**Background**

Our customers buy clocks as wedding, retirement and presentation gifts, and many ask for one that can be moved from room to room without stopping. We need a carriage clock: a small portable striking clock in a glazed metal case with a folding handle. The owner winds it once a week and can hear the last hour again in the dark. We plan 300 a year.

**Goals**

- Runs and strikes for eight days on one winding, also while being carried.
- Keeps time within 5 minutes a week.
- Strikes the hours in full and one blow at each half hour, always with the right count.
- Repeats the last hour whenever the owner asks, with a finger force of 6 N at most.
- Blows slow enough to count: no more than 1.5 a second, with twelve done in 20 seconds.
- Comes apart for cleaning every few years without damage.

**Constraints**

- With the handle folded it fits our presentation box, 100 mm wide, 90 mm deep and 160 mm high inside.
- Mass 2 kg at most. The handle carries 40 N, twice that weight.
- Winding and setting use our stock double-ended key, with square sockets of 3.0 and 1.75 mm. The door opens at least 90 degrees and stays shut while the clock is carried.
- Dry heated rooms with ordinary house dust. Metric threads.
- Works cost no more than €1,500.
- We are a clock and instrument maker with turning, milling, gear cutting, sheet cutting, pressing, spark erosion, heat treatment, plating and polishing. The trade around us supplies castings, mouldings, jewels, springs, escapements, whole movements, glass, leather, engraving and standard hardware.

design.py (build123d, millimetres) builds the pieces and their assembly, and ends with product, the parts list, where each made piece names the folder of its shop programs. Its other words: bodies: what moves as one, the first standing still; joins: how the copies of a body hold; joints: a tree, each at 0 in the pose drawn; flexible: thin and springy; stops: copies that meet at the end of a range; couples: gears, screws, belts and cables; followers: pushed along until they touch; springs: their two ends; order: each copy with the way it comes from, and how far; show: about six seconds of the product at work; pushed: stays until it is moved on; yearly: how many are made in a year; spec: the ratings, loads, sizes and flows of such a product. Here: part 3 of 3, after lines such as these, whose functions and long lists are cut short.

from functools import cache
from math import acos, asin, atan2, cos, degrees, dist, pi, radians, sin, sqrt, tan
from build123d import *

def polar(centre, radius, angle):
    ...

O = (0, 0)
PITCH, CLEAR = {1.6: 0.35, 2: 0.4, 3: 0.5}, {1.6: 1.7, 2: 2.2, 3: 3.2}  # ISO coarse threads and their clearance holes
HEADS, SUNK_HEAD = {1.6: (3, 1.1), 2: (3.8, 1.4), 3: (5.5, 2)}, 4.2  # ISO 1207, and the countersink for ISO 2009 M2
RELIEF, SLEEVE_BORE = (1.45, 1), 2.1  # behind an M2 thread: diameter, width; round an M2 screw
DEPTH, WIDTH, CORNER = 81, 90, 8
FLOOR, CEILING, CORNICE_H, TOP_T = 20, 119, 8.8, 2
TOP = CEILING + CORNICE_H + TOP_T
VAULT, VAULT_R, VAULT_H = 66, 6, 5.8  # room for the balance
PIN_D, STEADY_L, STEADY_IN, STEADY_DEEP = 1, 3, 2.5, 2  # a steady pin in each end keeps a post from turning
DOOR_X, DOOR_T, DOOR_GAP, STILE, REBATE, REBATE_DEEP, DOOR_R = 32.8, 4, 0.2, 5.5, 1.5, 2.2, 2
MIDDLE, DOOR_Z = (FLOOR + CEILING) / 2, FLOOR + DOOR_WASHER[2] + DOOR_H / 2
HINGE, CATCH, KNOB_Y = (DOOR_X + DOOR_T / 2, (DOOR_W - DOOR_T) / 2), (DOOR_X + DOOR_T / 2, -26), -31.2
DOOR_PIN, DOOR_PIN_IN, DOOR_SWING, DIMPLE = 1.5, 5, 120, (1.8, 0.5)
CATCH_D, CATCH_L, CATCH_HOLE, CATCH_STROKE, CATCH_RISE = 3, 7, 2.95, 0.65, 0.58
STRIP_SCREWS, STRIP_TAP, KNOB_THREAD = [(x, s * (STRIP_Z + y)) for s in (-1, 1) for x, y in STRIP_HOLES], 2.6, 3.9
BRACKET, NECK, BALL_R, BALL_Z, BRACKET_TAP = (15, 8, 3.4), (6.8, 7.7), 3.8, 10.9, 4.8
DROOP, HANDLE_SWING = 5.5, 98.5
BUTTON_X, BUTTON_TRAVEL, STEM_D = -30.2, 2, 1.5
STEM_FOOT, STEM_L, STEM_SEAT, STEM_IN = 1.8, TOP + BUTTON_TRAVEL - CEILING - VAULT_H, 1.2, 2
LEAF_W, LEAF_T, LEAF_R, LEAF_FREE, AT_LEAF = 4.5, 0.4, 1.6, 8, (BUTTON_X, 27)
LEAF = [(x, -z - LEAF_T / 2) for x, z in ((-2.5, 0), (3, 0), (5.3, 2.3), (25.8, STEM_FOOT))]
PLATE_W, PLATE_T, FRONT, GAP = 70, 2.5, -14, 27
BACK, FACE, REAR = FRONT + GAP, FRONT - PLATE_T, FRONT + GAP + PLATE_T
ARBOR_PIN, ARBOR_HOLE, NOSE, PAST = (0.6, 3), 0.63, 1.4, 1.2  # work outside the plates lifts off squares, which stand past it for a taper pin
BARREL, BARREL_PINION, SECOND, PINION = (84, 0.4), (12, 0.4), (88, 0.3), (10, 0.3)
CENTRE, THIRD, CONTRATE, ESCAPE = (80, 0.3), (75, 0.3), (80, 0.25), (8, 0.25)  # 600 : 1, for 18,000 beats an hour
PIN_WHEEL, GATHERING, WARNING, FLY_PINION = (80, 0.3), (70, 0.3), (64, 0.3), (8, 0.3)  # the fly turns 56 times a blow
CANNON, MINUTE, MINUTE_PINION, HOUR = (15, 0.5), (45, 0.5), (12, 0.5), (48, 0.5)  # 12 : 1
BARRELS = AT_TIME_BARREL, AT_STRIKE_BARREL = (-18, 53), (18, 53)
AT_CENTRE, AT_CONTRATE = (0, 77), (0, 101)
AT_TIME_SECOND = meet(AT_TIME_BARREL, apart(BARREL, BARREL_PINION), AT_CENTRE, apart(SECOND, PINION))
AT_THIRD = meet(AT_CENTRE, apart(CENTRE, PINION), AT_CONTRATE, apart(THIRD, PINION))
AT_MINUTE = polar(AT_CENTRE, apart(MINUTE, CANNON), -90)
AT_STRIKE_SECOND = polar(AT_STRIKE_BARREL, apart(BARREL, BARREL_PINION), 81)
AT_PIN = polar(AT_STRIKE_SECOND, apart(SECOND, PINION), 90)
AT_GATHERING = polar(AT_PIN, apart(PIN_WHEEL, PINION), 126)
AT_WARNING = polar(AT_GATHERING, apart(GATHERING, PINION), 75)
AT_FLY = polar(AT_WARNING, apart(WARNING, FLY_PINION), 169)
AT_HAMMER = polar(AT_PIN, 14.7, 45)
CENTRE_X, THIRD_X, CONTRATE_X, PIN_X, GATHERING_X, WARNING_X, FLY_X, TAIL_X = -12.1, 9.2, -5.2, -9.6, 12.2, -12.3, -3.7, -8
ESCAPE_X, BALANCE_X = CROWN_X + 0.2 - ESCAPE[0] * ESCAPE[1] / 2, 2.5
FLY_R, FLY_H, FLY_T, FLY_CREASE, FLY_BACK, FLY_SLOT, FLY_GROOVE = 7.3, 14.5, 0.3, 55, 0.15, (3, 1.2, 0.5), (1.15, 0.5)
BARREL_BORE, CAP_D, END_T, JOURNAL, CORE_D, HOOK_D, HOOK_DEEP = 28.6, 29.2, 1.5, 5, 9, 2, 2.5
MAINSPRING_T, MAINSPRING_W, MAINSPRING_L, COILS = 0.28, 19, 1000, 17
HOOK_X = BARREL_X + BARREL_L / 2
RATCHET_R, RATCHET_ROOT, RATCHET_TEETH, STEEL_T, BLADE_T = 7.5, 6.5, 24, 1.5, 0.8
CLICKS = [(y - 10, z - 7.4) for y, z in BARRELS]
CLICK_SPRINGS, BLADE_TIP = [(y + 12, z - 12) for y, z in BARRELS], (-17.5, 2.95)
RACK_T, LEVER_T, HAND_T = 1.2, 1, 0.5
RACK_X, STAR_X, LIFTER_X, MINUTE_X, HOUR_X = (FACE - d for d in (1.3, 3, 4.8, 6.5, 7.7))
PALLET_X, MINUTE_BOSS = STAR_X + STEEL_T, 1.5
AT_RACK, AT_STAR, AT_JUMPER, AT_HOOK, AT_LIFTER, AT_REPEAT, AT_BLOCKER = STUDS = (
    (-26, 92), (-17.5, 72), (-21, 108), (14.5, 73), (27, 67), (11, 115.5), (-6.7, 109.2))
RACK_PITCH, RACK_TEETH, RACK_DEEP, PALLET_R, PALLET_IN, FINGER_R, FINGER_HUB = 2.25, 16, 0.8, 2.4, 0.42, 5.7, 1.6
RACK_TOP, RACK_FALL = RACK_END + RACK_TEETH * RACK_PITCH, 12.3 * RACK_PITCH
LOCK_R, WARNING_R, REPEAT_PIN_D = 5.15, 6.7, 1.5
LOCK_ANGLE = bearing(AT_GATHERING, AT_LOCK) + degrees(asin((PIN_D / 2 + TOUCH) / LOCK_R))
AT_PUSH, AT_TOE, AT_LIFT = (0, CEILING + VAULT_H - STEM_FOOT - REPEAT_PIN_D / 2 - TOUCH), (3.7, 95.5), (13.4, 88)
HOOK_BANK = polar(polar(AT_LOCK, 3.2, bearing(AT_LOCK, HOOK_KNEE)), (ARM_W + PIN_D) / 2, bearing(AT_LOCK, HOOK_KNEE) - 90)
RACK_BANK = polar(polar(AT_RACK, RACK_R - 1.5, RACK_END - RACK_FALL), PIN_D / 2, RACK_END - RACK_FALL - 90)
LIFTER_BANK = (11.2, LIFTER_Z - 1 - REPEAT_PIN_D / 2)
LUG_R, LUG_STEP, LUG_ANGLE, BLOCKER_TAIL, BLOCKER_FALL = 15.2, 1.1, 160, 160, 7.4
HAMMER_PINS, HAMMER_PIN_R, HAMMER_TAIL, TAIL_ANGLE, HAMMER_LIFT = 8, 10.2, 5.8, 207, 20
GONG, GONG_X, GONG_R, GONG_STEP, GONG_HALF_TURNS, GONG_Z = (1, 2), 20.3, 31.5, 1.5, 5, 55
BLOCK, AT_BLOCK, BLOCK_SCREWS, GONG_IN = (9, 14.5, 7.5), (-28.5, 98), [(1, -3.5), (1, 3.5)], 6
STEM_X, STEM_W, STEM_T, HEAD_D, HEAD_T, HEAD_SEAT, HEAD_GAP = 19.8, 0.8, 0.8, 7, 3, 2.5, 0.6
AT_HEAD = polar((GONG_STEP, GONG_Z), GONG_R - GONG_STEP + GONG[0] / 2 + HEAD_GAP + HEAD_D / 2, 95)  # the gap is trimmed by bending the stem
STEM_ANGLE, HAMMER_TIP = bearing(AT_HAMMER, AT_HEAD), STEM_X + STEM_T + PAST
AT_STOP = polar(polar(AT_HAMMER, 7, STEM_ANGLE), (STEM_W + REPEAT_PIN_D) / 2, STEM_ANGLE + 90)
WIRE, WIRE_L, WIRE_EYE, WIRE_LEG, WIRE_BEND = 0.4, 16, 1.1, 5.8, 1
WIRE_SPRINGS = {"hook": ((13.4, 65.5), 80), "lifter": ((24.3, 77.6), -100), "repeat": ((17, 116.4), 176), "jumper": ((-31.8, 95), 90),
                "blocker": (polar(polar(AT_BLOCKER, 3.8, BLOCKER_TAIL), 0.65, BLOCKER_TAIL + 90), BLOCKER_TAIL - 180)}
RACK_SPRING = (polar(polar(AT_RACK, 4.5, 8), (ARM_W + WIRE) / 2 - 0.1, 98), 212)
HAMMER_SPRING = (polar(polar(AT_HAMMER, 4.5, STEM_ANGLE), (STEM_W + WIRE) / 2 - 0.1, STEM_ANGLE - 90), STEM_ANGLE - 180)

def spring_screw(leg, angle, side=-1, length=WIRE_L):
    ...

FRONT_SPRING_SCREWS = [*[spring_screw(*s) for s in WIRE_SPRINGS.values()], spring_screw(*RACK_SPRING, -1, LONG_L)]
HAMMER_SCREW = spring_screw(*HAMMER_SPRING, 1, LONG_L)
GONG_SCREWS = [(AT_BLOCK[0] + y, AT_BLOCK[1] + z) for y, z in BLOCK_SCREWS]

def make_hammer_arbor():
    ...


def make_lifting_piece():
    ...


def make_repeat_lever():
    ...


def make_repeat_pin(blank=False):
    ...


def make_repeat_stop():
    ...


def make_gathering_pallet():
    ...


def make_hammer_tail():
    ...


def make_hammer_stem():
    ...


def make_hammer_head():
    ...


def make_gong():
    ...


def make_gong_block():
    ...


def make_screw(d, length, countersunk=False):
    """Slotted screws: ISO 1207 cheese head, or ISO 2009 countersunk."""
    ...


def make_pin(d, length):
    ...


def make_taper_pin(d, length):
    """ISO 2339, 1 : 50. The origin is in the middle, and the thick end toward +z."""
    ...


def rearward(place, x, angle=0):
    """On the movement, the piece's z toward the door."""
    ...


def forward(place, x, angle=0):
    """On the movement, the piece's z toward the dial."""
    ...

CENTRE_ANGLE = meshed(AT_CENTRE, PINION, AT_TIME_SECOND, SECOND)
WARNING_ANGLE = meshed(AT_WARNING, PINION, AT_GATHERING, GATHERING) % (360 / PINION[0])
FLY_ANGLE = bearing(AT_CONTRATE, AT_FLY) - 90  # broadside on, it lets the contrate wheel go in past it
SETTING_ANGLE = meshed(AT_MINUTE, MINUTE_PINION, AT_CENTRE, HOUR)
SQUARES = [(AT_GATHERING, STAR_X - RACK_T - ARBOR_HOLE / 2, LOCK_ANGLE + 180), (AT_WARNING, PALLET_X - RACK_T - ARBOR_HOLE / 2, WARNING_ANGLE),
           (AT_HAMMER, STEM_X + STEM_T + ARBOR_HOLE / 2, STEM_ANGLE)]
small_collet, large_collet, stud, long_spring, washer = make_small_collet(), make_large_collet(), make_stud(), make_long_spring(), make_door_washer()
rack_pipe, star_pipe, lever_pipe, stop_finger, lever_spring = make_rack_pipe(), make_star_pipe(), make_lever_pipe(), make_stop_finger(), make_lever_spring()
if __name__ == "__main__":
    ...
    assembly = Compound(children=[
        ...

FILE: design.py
        *[forward(p, FRONT) * make_pin(PIN_D, 5) for p in (HOOK_BANK, RACK_BANK)],  # Lever pin
        rearward(AT_LIFTER, LIFTER_X - LEVER_T) * make_lifting_piece(),  # Lifting piece-1
        rearward(AT_BLOCKER, LIFTER_X - LEVER_T) * make_repeat_stop(),  # Repeat stop-1

        rearward(AT_REPEAT, LIFTER_X - LEVER_T) * make_repeat_lever(),  # Repeat lever-1
        forward(AT_PUSH, LIFTER_X) * make_repeat_pin(),  # Repeat pin-1
        rearward(AT_GATHERING, STAR_X, LOCK_ANGLE + 90) * make_gathering_pallet(),  # Gathering pallet-1
        *[place * stop_finger for place in (rearward(AT_GATHERING, STAR_X - RACK_T, LOCK_ANGLE), forward(AT_WARNING, PALLET_X, WARNING_ANGLE))],  # Stop finger
        *[rearward(*place) * Rot(0, 90, 0) * Pos(0, 0, 0.2) * make_taper_pin(*ARBOR_PIN) for place in SQUARES],  # Arbor pin
        *[forward(leg, FACE, a) * lever_spring for leg, a in WIRE_SPRINGS.values()],  # Lever spring
        *[side(leg, x, a) * long_spring for side, x, (leg, a) in ((forward, FACE, RACK_SPRING), (rearward, REAR, HAMMER_SPRING))],  # Long spring
        *[forward(p, FACE - WIRE) * make_screw(1.6, 2.5) for p in FRONT_SPRING_SCREWS],  # Small screw
        rearward(HAMMER_SCREW, REAR + WIRE) * make_screw(1.6, 2.5),  # Small screw
        rearward(AT_HAMMER, 0, STEM_ANGLE) * make_hammer_arbor(),  # Hammer arbor-1
        rearward(AT_HAMMER, TAIL_X, TAIL_ANGLE) * make_hammer_tail(),  # Hammer tail-1
        rearward(AT_HAMMER, STEM_X, STEM_ANGLE) * make_hammer_stem(),  # Hammer stem-1
        rearward(AT_HEAD, STEM_X + STEM_T) * make_hammer_head(),  # Hammer head-1
        *[place * make_pin(REPEAT_PIN_D, 8) for place in (rearward(AT_STOP, BACK), forward(LIFTER_BANK, FRONT))],  # Long pin
        rearward((0, GONG_Z), GONG_X + GONG[1] / 2) * make_gong(),  # Gong-1
        rearward(AT_BLOCK, REAR) * make_gong_block(),  # Gong block-1
        *[rearward(p, REAR + BLOCK[2]) * make_screw(2, 10, True) for p in GONG_SCREWS],  # Gong screw
    ])


def made(material, names, **more):
    return {name: {"folder": name.lower().replace(" ", "_"), "material": material, **more} for name in names.split(", ")}


def bought_screw(d, length, countersunk=False):
    thread = {"male": True, "d": d, "pitch": PITCH[d], "from": [0, 0, (d - SUNK_HEAD) / 2 if countersunk else 0], "to": [0, 0, -length]}
    return {"bought": f"slotted screw ISO {2009 if countersunk else 1207} M{d}x{length}", "material": "steel", "finish": "blackened steel", "threads": [thread]}


def thread(d, z0, z1, male=True, at=O):
    return {"male": male, "d": d, "pitch": PITCH[d], "from": [*at, z0], "to": [*at, z1]}


def copies(name, *numbers):
    return [f"{name}-{n}" for n in numbers]


def some(name, first, last):
    return copies(name, *range(first, last + 1))


def pressed(*names):
    """Each copy is a press fit with the next."""
    return [[a, b, "press"] for a, b in zip(names, names[1:])]


def hinge(name, place, x=0, axis=(1, 0, 0), **more):
    return {"name": name, "type": "hinge", "on": "frame", "moves": name, "at": [x, *place], "axis": axis, **more}


def mesh(drive, wheel_copy, wheel_size, follows, pinion_copy, pinion_size):
    return {"follows": follows, "drive": drive, "ratio": -wheel_size[0] / pinion_size[0], "between": [pinion_copy, wheel_copy]}


def put(way, *names, travel=60):
    """One step for each name, or list of names."""
    return [{"put": n if isinstance(n, list) else [n], "from": way, "travel": travel} for n in names]


def pinned(n):
    return put((0, *polar(O, 1, SQUARES[n - 1][2])), f"Arbor pin-{n}", travel=5)


def group(name, first, *steps):
    return {"group": name, "steps": [{"put": [first]}, *[step for part in steps for step in part]]}


BEHIND, AHEAD, ABOVE, BELOW, RIGHT, LEFT = (1, 0, 0), (-1, 0, 0), (0, 0, 1), (0, 0, -1), (0, -1, 0), (0, 1, 0)
BLUED, BRIGHT = "#26304a steel", "steel"
MOUNTED = {  # arbor, collet, wheel, and the side of the wheel from which collet and arbor go in
    "centre": ("Centre arbor-1", "Large collet-1", "Centre wheel-1", BEHIND), "third": ("Train arbor-1", "Small collet-1", "Third wheel-1", AHEAD),
    "contrate": ("Contrate arbor-1", "Small collet-2", "Contrate wheel-1", BEHIND), "pin wheel": ("Pin arbor-1", "Large collet-2", "Pin wheel-1", BEHIND),
    "gathering": ("Gathering arbor-1", "Large collet-3", "Gathering wheel-1", AHEAD), "warning": ("Warning arbor-1", "Large collet-4", "Warning wheel-1", BEHIND)}
LEVERS = {  # a pipe, and what is soldered onto it
    "rack": ["Rack pipe-1", "Rack-1", "Rack tail-1"], "star": ["Star pipe-1", "Star wheel-1", "Snail-1"], "jumper": ["Star pipe-2", "Jumper-1"],
    "hook": ["Rack pipe-2", "Rack hook-1"], "lifter": ["Lever pipe-1", "Lifting piece-1"], "repeat": ["Lever pipe-2", "Repeat lever-1"],
    "blocker": ["Lever pipe-3", "Repeat stop-1"]}
LEVER_PINS = {"rack": ["Steady pin-9"], "star": ["Steady pin-10"], "hook": ["Lever pin-1"], "lifter": copies("Lever pin", 2, 3),
              "repeat": ["Repeat pin-1"], "blocker": ["Lever pin-4"]}
BANKING_PINS, CASE_POSTS = [*copies("Lever pin", 5, 6), "Long pin-4"], [*copies("Front post", 1, 2), *copies("Rear post", 1, 2)]
SIDES = {"time": 1, "strike": 2}
HOUR_TURN = 360 * PINION[0] / SECOND[0] * BARREL_PINION[0] / BARREL[0]  # of the time barrel
BLOW = HOUR_TURN / HAMMER_PINS  # of the strike barrel

bodies = {"frame": ["Base-1"], **{name: list(parts[:3]) for name, parts in MOUNTED.items()},
          **{name: parts + LEVER_PINS.get(name, []) for name, parts in LEVERS.items()},
          "fly": ["Fly arbor-1"], "vanes": ["Fly-1", "Fly spring-1"], "escape": ["Escape wheel-1"], "balance": ["Balance-1"],
          "minute": ["Setting arbor-1", "Minute pinion-1", "Minute wheel-1", "Hand pin-2"], "hour": ["Hour pipe-1", "Hour wheel-1", "Hand collet-1", "Hour hand-1"],
          "hammer": ["Hammer arbor-1", "Hammer tail-1", "Hammer stem-1", "Hammer head-1", "Arbor pin-3"],
          "door": ["Door-1", *copies("Long pin", 1, 2), "Door glass-1", "Knob-1", *copies("Glazing strip", 1, 2), *some("Small screw", 1, 4)],
          "catch": ["Catch ball-1"], "handle": ["Handle-1"], "button": ["Button-1", "Button stem-1"]}
for side, n in SIDES.items():
    bodies |= {f"{side} barrel": [f"Barrel-{n}", f"Barrel cap-{n}", f"Barrel hook-{n}"], f"{side} second": [f"Second arbor-{n}", f"Second wheel-{n}"],
               f"{side} winding": [f"Barrel arbor-{n}", f"Arbor hook-{n}", f"Ratchet-{n}"], f"{side} click": [f"Click-{n}"]}
# The friction washer lets the cannon pinion slip on the centre arbor while the hands are set.
bodies["centre"] += ["Friction washer-1", "Hand pin-1"]
bodies["cannon"] = ["Cannon pinion-1", "Lifting disc-1", *copies("Short pin", 9, 10), "Minute hand-1"]
bodies["pin wheel"] += some("Short pin", 1, HAMMER_PINS)
bodies["gathering"] += ["Gathering pallet-1", "Stop finger-1", "Arbor pin-1"]
bodies["warning"] += ["Stop finger-2", "Arbor pin-2"]

PILLARS = [*copies("Pillar", 1, 2), *copies("Lower pillar", 1, 2)]
joins = [*[j for shaft, bush, disk, _ in MOUNTED.values() for j in ([shaft, bush, "press"], [bush, disk, "stake"])],
         *[[parts[0], part, "solder"] for parts in LEVERS.values() for part in parts[1:]],
         *[[LEVERS[name][1], pin, "stake" if name == "repeat" else "press"] for name, pins in LEVER_PINS.items() for pin in pins],
         *[j for n, p in enumerate(PILLARS, 1) for j in pressed("Front plate-1", p, f"Cross pin-{n}") + pressed(f"Dial foot-{n}", f"Cross pin-{n + 4}")],
         *[j for n in (1, 2) for j in pressed(f"Barrel cap-{n}", f"Barrel-{n}") + [[f"Barrel-{n}", f"Barrel hook-{n}", "stake"]] + pressed(f"Barrel arbor-{n}", f"Arbor hook-{n}")
           + pressed(f"Second arbor-{n}", f"Second wheel-{n}") + pressed(f"Bracket-{n}", f"Handle pin-{n}")],
         *[["Pin wheel-1", pin, "press"] for pin in some("Short pin", 1, HAMMER_PINS)],
         *pressed("Short pin-9", "Lifting disc-1", "Short pin-10"), ["Cannon pinion-1", "Lifting disc-1", "solder"], *pressed("Centre arbor-1", "Hand pin-1"),
         ["Minute pinion-1", "Minute wheel-1", "solder"], *pressed("Setting arbor-1", "Hand pin-2"), ["Hour pipe-1", "Hand collet-1", "clamp"],
         ["Hour pipe-1", "Hour wheel-1", "stake"], ["Hand collet-1", "Hour hand-1", "stake"],
         *[[f"{name} arbor-1", f"Arbor pin-{n}", "press"] for n, name in enumerate(("Gathering", "Warning", "Hammer"), 1)],
         *[["Front plate-1", pin, "press"] for pin in BANKING_PINS],
         *[j for n, p in enumerate(CASE_POSTS, 1) for j in pressed(f"Steady pin-{n}", p, f"Steady pin-{n + 4}")],
         *pressed("Hammer tail-1", "Hammer arbor-1"), ["Hammer stem-1", "Hammer head-1", "solder"], *pressed("Back plate-1", "Long pin-3"),
         *pressed("Button stem-1", "Button-1"), *pressed("Base-1", "Catch body-1"), *pressed("Long pin-1", "Door-1", "Long pin-2"), ["Gong block-1", "Gong-1", "solder"],
         ["End cock-1", "End screw-1", "glue"]]  # threadlocker

order = [
    *[step for n in (1, 2) for step in (
        group(f"barrel arbor {n}", f"Barrel arbor-{n}", put(LEFT, f"Arbor hook-{n}")),
        group(f"barrel {n}", f"Barrel-{n}", [{"put": [f"Barrel hook-{n}"], "path": [[0, -8, 0], [-30, 0, 0]]}], put(AHEAD, f"@barrel arbor {n}"),
              [{"put": [f"Mainspring-{n}"], "in_place": "wound"}], put(AHEAD, f"Barrel cap-{n}")),
        group(f"second {n}", f"Second arbor-{n}", put(BEHIND, f"Second wheel-{n}")))],
    *[group(name, wheel_copy, put(way, collet_copy, arbor_copy), put(BEHIND, some("Short pin", 1, HAMMER_PINS)) if name == "pin wheel" else [])
      for name, (arbor_copy, collet_copy, wheel_copy, way) in MOUNTED.items()],
    *[group(name, parts[0], put(BEHIND, *parts[1:]), put(AHEAD, *LEVER_PINS.get(name, []))) for name, parts in LEVERS.items()],
    *[group(p, p, put(BELOW, f"Steady pin-{n}"), put(ABOVE, f"Steady pin-{n + 4}")) for n, p in enumerate(CASE_POSTS, 1)],
    group("fly", "Fly-1", put((0, *polar(O, 1, FLY_ANGLE - 90)), "Fly arbor-1"), [{"put": ["Fly spring-1"], "in_place": "threaded"}]),  # through both slots, across the groove
    group("hammer arbor", "Hammer arbor-1", put(AHEAD, "Hammer tail-1")),
    group("hammer", "Hammer stem-1", put(BEHIND, "Hammer head-1")),
    group("gong", "Gong block-1", put(BEHIND, "Gong-1")),
    group("cannon", "Cannon pinion-1", put(BEHIND, "Lifting disc-1", copies("Short pin", 9, 10))),
    group("minute", "Minute pinion-1", put(BEHIND, "Minute wheel-1")),
    group("hour", "Hour wheel-1", put(AHEAD, "Hour pipe-1")),
    group("hour hand", "Hour hand-1", put(BEHIND, "Hand collet-1")),
    group("dial", "False plate-1", put(AHEAD, "Dial-1"), put(BEHIND, some("Dial foot", 1, 4)), put(AHEAD, some("Plate screw", 1, 4))),
    group("movement", "Front plate-1", put(AHEAD, BANKING_PINS),
          put(BEHIND, PILLARS, "@centre", "@warning", "@fly", "@contrate", "@third", "@pin wheel", "@hammer arbor", "@gathering", "Setting arbor-1",
              "@barrel 1", "@barrel 2", "@second 1", "@second 2", "Back plate-1"),
          put(RIGHT, copies("Cross pin", 1, 3)), put(LEFT, copies("Cross pin", 2, 4)),
          put(AHEAD, copies("Barrel cock", 1, 2), some("Cock screw", 1, 4)),
          put(BEHIND, "Long pin-3", copies("Ratchet", 1, 2), copies("Ratchet cock", 1, 2), "End cock-1", copies("Click bush", 1, 2), copies("Click", 1, 2),
              some("Plate screw", 5, 9), "End screw-1", copies("Click spring", 1, 2), copies("Spring screw", 1, 2), "Long spring-2", "Small screw-11",
              "@hammer", "@gong", copies("Gong screw", 1, 2)),
          put(AHEAD, some("Lever spring", 1, 5), "Long spring-1", some("Small screw", 5, 10), some("Stud", 1, 4), "@rack", "@hook", "Gathering pallet-1",
              copies("Stop finger", 1, 2)),
          *map(pinned, (1, 2, 3)), put(AHEAD, "@star", "@jumper", "@cannon"),
          [{"put": ["@lifter"], "path": [[0, 0, 1.2], [-60, 0, 0]]}],  # its tail drops in behind the cannon pinion's teeth, and its stud follows
          put(AHEAD, some("Stud", 5, 7), "@repeat", "@blocker", some("Stud screw", 1, 7), "@minute"),
          put((0, *polar(O, 1, SETTING_ANGLE)), "Hand pin-2", travel=6), put(AHEAD, "@hour"),
          put(ABOVE, ["Platform-1", "Escape wheel-1", "Balance-1"], some("Platform screw", 1, 4)),
          put(AHEAD, "@dial"), put(RIGHT, copies("Cross pin", 5, 7)), put(LEFT, copies("Cross pin", 6, 8)),
          put(AHEAD, "@hour hand", "Minute hand-1", "Friction washer-1"), put((0, *polar(O, 1, CENTRE_ANGLE)), "Hand pin-1")),
    group("door", "Door-1", put(BEHIND, "Knob-1"), put(BELOW, "Long pin-1"), put(ABOVE, "Long pin-2"),
          put(AHEAD, "Door glass-1", copies("Glazing strip", 1, 2), some("Small screw", 1, 4))),
    group("handle", "Handle-1", put(BELOW, copies("Bracket", 1, 2)), put(RIGHT, "Handle pin-1"), put(LEFT, "Handle pin-2")),
    group("base", "Base-1", put(ABOVE, ["Catch body-1", "Catch ball-1"], "@movement"), put(BELOW, copies("Case screw", 11, 12))),
    # The case is built upside down, so that glasses, door and washers stay where they are put, and the base closes it.
    {"put": ["Cornice-1"]}, *put(BELOW, *[f"@{p}" for p in CASE_POSTS]),
    *put(ABOVE, some("Case screw", 1, 4), "Glass felt-1", "Top glass-1", "Top plate-1", "@handle"),
    *put(BELOW, copies("Case screw", 5, 6), "Button stem-1", travel=120), *put(ABOVE, "Button-1"),
    *put(BELOW, "Button spring-1", "Spring screw-3", [*copies("Side glass", 1, 2), "Front glass-1"], "Door washer-2", "@door", "Door washer-1", "@base", travel=130),
    *put(BELOW, some("Case screw", 7, 10), "Cover spacer-1", "Bottom cover-1", "Cover screw-1")]

PLATFORM = {"bought": "jewelled lever platform escapement 36 x 20, 18000 beats an hour, cycloidal pinion of 8 leaves, module 0.25"}
product = {
    "name": "Striking and repeating carriage clock",
    "yearly": 300,
    "pieces": {
        **made("brass C360", "Base, Cover spacer, Front post, Rear post, Cornice, Top plate, Button, Pillar, Lower pillar, Dial foot, Barrel, Barrel cap, "
               "Ratchet cock, Contrate wheel, Cannon pinion, Minute pinion, Rack pipe, Star pipe, Lever pipe, Snail, Hammer head, Gong block", finish="brass"),
        **made("brass C260", "Small collet, Large collet, Hour pipe", finish="brass", set=True),
        **made("brass C260", "Hand collet", finish="brass", set=True, flexible=True),
        **made("brass C260", "Front plate, Back plate, Bottom cover, Glazing strip, False plate, Barrel cock, End cock, Second wheel, Centre wheel, Third wheel, "
               "Pin wheel, Gathering wheel, Warning wheel, Minute wheel, Hour wheel, Lifting disc, Fly", finish="brass"),
        **made("brass CC754S", "Bracket, Handle", finish="brass"),
        **made("alloy steel 42CrMo4", "Barrel arbor", finish=BRIGHT),
        **made("steel C45", "Second arbor, Centre arbor, Train arbor, Contrate arbor, Pin arbor, Gathering arbor, Warning arbor, Fly arbor, Hammer arbor, Setting arbor", finish=BRIGHT),
        **made("free-cutting steel 11SMnPb30", "Arbor hook, Click bush, Stud", finish="blackened steel"),
        **made("cold-heading steel C10C", "Barrel hook, Repeat pin", finish=BRIGHT, set=True),
        **made("steel C45", "Button stem", finish="blackened steel"),
        **made("spring steel", "Ratchet, Click, Rack, Star wheel, Jumper, Rack hook, Lifting piece, Repeat lever, Repeat stop, "
               "Gathering pallet, Stop finger, Hammer tail, Hammer stem", finish=BRIGHT),
        **made("spring steel", "Click spring, Lever spring, Long spring, Fly spring, Button spring, Rack tail", finish=BRIGHT, flexible=True),
        **made("spring steel", "Hour hand, Minute hand, Gong", finish=BLUED),
        **made("felt", "Glass felt", finish="dark green felt"),
        **made("copper", "Dial", finish="white paint"),
        **made("brass C360", "Knob", finish="brass", threads=[thread(2, -KNOB_THREAD, -RELIEF[1])]),
        **made("brass C360", "Door", finish="brass", threads=[thread(2, 0, DOOR_T, False, (KNOB_Y, 0))]),
        **{name: {"bought": f"bevelled {name.lower()}", "material": "glass", "finish": "clear"} for name in ("Side glass", "Front glass", "Door glass", "Top glass")},
        "Platform": {**PLATFORM, "material": "brass", "finish": "nickel"},
        "Escape wheel": {**PLATFORM, "material": "steel"},
        "Balance": {**PLATFORM, "material": "brass"},
        "Mainspring": {"bought": f"clock mainspring {MAINSPRING_W} x {MAINSPRING_T} x {MAINSPRING_L}, hole ends", "material": "spring steel", "finish": BLUED, "flexible": True},
        **dict.fromkeys(("Catch body", "Catch ball"), {"bought": "smooth spring plunger 3 x 7 with ball, stroke 0.65, 4.5 N", "material": "stainless steel"}),
        "Case screw": bought_screw(3, 10), "Cover screw": bought_screw(2, 16), "Plate screw": bought_screw(2, 4), "Cock screw": bought_screw(2, 5),
        "Stud screw": bought_screw(2, 10), "Spring screw": bought_screw(2, 3), "End screw": {"bought": "ISO4026 M2x2.5", "finish": "blackened steel"},
        "Gong screw": bought_screw(2, 10, True), "Small screw": bought_screw(1.6, 2.5), "Platform screw": bought_screw(1.6, 4),
        **dict.fromkeys(("Short pin", "Steady pin"), {"bought": "ISO2338 1x3"}), "Lever pin": {"bought": "ISO2338 1x5"}, "Door washer": {"bought": "ISO7089 M1.6", "finish": "brass"},
        "Long pin": {"bought": "ISO2338 1.5x8"},
        "Handle pin": {"bought": "ISO2338 2x8", "finish": "brass"},
        "Cross pin": {"bought": "taper pin ISO 2339 1 x 6", "material": "steel"}, "Hand pin": {"bought": "taper pin ISO 2339 0.6 x 4", "material": "steel"},
        "Arbor pin": {"bought": "clock taper pin 0.6 x 3", "material": "steel"},
        "Friction washer": {"bought": "bowed tension washer for clock hands 8 x 1.7 x 0.15", "material": "spring steel", "flexible": True}},
    "bodies": bodies,
    "joins": joins,

    "joints": [
        hinge("time barrel", AT_TIME_BARREL), hinge("time second", AT_TIME_SECOND), hinge("centre", AT_CENTRE), hinge("third", AT_THIRD),
        hinge("contrate", AT_CONTRATE), hinge("escape", (0, CEILING), ESCAPE_X, ABOVE), hinge("balance", (0, CEILING + 3), BALANCE_X, ABOVE),
        hinge("cannon", AT_CENTRE, MINUTE_X, on="centre", holds_by=["Friction washer-1", "Minute hand-1"]),
        hinge("minute", AT_MINUTE), hinge("hour", AT_CENTRE, HOUR_X - 2),
        hinge("strike barrel", AT_STRIKE_BARREL, after={"hook": -6}), hinge("strike second", AT_STRIKE_SECOND), hinge("pin wheel", AT_PIN),
        hinge("gathering", AT_GATHERING), hinge("warning", AT_WARNING), hinge("fly", AT_FLY),
        hinge("vanes", AT_FLY, FLY_X + FLY_H / 2, on="fly", holds_by=["Fly spring-1", "Fly arbor-1"]),
        hinge("hammer", AT_HAMMER, range=[-HAMMER_LIFT, 0]),
        # The key turns these one way only, until the spring is full after 8 turns
        *[hinge(f"{side} winding", BARRELS[n - 1], holds_by=[f"Ratchet-{n}", f"Click-{n}"]) for side, n in SIDES.items()],
        # Where a click or lever has no stop, its range is what its driver gives, and a little over
        *[hinge(f"{side} click", CLICKS[n - 1], REAR + 1, range=[-8, 0]) for side, n in SIDES.items()],
        hinge("rack", AT_RACK, STAR_X, range=[-RACK_FALL, 7.5], holds_by=["Rack-1", "Rack hook-1"]),
        hinge("star", AT_STAR, STAR_X), hinge("jumper", AT_JUMPER, STAR_X, range=[-4.5, 0]),
        hinge("hook", AT_HOOK, STAR_X, range=[-8, 0]), hinge("lifter", AT_LIFTER, STAR_X, range=[-6, 0]), hinge("repeat", AT_REPEAT, STAR_X, range=[0, 10.5]),
        hinge("blocker", AT_BLOCKER, STAR_X, range=[-BLOCKER_FALL, 28]),
        {"name": "button", "type": "slide", "on": "frame", "moves": "button", "at": [BUTTON_X, 0, TOP], "axis": BELOW, "range": [0, BUTTON_TRAVEL]},
        {"name": "catch", "type": "slide", "on": "frame", "moves": "catch", "at": [*CATCH, FLOOR], "axis": ABOVE, "range": [-CATCH_RISE, CATCH_STROKE - CATCH_RISE]},
        hinge("door", (HINGE[1], MIDDLE), HINGE[0], ABOVE, range=[0, DOOR_SWING], holds_by=["Catch ball-1", "Door-1"]),
        hinge("handle", (0, TOP + BALL_Z), 0, RIGHT, range=[0, HANDLE_SWING], holds_by="hand")],
    "stops": [{"joint": "door", "at": 0, "between": ["Door-1", "Rear post-1"]}, {"joint": "door", "at": DOOR_SWING, "between": ["Door-1", "Rear post-2"]},
              *[{"joint": "handle", "at": at, "between": ["Handle-1", "Bracket-1"]} for at in (0, HANDLE_SWING)],
              {"joint": "hammer", "at": 0, "between": ["Hammer stem-1", "Long pin-3"]},
              {"joint": "hook", "at": 0, "between": ["Rack hook-1", "Lever pin-5"]}, {"joint": "lifter", "at": 0, "between": ["Lifting piece-1", "Long pin-4"]},
              {"joint": "rack", "at": -RACK_FALL, "between": ["Rack-1", "Lever pin-6"]},
              {"joint": "blocker", "at": -BLOCKER_FALL, "between": ["Repeat stop-1", "Repeat lever-1"]},
              {"joint": "button", "at": 0, "between": ["Button stem-1", "Cornice-1"]}, {"joint": "button", "at": BUTTON_TRAVEL, "between": ["Button-1", "Top plate-1"]}],
    "couples": [
        *[mesh(f"{side} barrel", f"Barrel-{n}", BARREL, f"{side} second", f"Second arbor-{n}", BARREL_PINION) for side, n in SIDES.items()],
        mesh("time second", "Second wheel-1", SECOND, "centre", "Centre arbor-1", PINION),
        mesh("centre", "Centre wheel-1", CENTRE, "third", "Train arbor-1", PINION),
        mesh("third", "Third wheel-1", THIRD, "contrate", "Contrate arbor-1", PINION),
        mesh("contrate", "Contrate wheel-1", CONTRATE, "escape", "Escape wheel-1", ESCAPE),
        # One mesh, listed twice: the minute wheel follows the sum of the centre arbor's turn and the cannon pinion's slip
        *[mesh(drive, "Cannon pinion-1", CANNON, "minute", "Minute wheel-1", MINUTE) for drive in ("cannon", "centre")],
        mesh("minute", "Minute pinion-1", MINUTE_PINION, "hour", "Hour wheel-1", HOUR),
        mesh("strike second", "Second wheel-2", SECOND, "pin wheel", "Pin arbor-1", PINION),
        mesh("pin wheel", "Pin wheel-1", PIN_WHEEL, "gathering", "Gathering arbor-1", PINION),
        mesh("gathering", "Gathering wheel-1", GATHERING, "warning", "Warning arbor-1", PINION),
        mesh("warning", "Warning wheel-1", WARNING, "fly", "Fly arbor-1", FLY_PINION)],
    "followers": [
        *[{"joint": f"{side} click", "between": [f"Click-{n}", f"Ratchet-{n}"], "toward": 1} for side, n in SIDES.items()],
        {"joint": "catch", "between": ["Catch ball-1", "Door-1"], "toward": 1},
        {"joint": "star", "between": ["Star wheel-1", "Lifting disc-1"], "pushed": True},  # the jumper flicks it through the second half
        {"joint": "rack", "between": ["Rack-1", "Gathering pallet-1"], "pushed": True},
        {"joint": "blocker", "between": ["Lever pin-4", "Rack-1"], "toward": -1},
        {"joint": "jumper", "between": ["Jumper-1", "Star wheel-1"], "toward": 1},
        {"joint": "repeat", "between": ["Repeat pin-1", "Button stem-1"], "toward": -1},
        {"joint": "lifter", "between": ["Lifting piece-1", "Repeat lever-1", *copies("Short pin", 9, 10)], "toward": 1},
        {"joint": "hook", "between": ["Rack hook-1", "Lever pin-2", "Rack-1"], "toward": 1},
        {"joint": "hammer", "between": ["Hammer tail-1", *some("Short pin", 1, HAMMER_PINS)], "toward": 1}],
    "springs": [
        *[{"copy": f"Mainspring-{n}", "from": [f"{side} winding", [HOOK_X, *polar(BARRELS[n - 1], CORE_D / 2, 0)]],
           "to": [f"{side} barrel", [HOOK_X, *polar(BARRELS[n - 1], BARREL_BORE / 2, 0)]]} for side, n in SIDES.items()],
        *[{"copy": f"Click spring-{n}", "from": ["frame", [REAR + BLADE_T / 2, *CLICK_SPRINGS[n - 1]]],
           "to": [f"{side} click", [REAR + BLADE_T / 2, *[a + b for a, b in zip(CLICK_SPRINGS[n - 1], BLADE_TIP)]]]} for side, n in SIDES.items()],
        *[{"copy": f"Lever spring-{n}", "from": ["frame", [FACE - WIRE / 2, *spring_screw(leg, a)]], "to": [name, [x - 0.5, *leg]]}
          for n, ((name, (leg, a)), x) in enumerate(zip(WIRE_SPRINGS.items(), (RACK_X, LIFTER_X, LIFTER_X, STAR_X, LIFTER_X)), 1)],
        {"copy": "Long spring-1", "from": ["frame", [FACE - WIRE / 2, *FRONT_SPRING_SCREWS[-1]]], "to": ["rack", [RACK_X - 0.5, *RACK_SPRING[0]]]},
        {"copy": "Long spring-2", "from": ["frame", [REAR + WIRE / 2, *HAMMER_SCREW]], "to": ["hammer", [STEM_X + STEM_T / 2, *HAMMER_SPRING[0]]]},
        {"copy": "Button spring-1", "from": ["frame", [*AT_LEAF, CEILING + VAULT_H]], "to": ["button", [BUTTON_X, AT_LEAF[1] - LEAF[-1][0], CEILING + VAULT_H - STEM_FOOT]]}],
    "order": order,
    "show": [{"move": {"time barrel": HOUR_TURN * 19.3 / 60, "balance": 270, "handle": 90, "door": 80}, "seconds": 2, "steady": True},
             {"move": {"rack": -3.9 * RACK_PITCH}, "seconds": 0.2}, {"move": {"time barrel": HOUR_TURN * 21 / 60}, "seconds": 0.2},
             {"move": {"strike barrel": 4 * BLOW, "balance": -270}, "seconds": 3, "steady": True},
             {"move": {"handle": 0, "door": 0, "balance": 0}, "seconds": 1}],
    "spec": {"size": [DEPTH, WIDTH, TOP + BALL_Z + BALL_R], "grams": 1580,
             "loads": [{"on": "Handle-1", "newtons": 50, "way": BEHIND}],  # along its arms as it lies; it is carried upright
             "work": [{"drive": "button", "by": "finger", "out": "repeat", "travel": 10}]}}
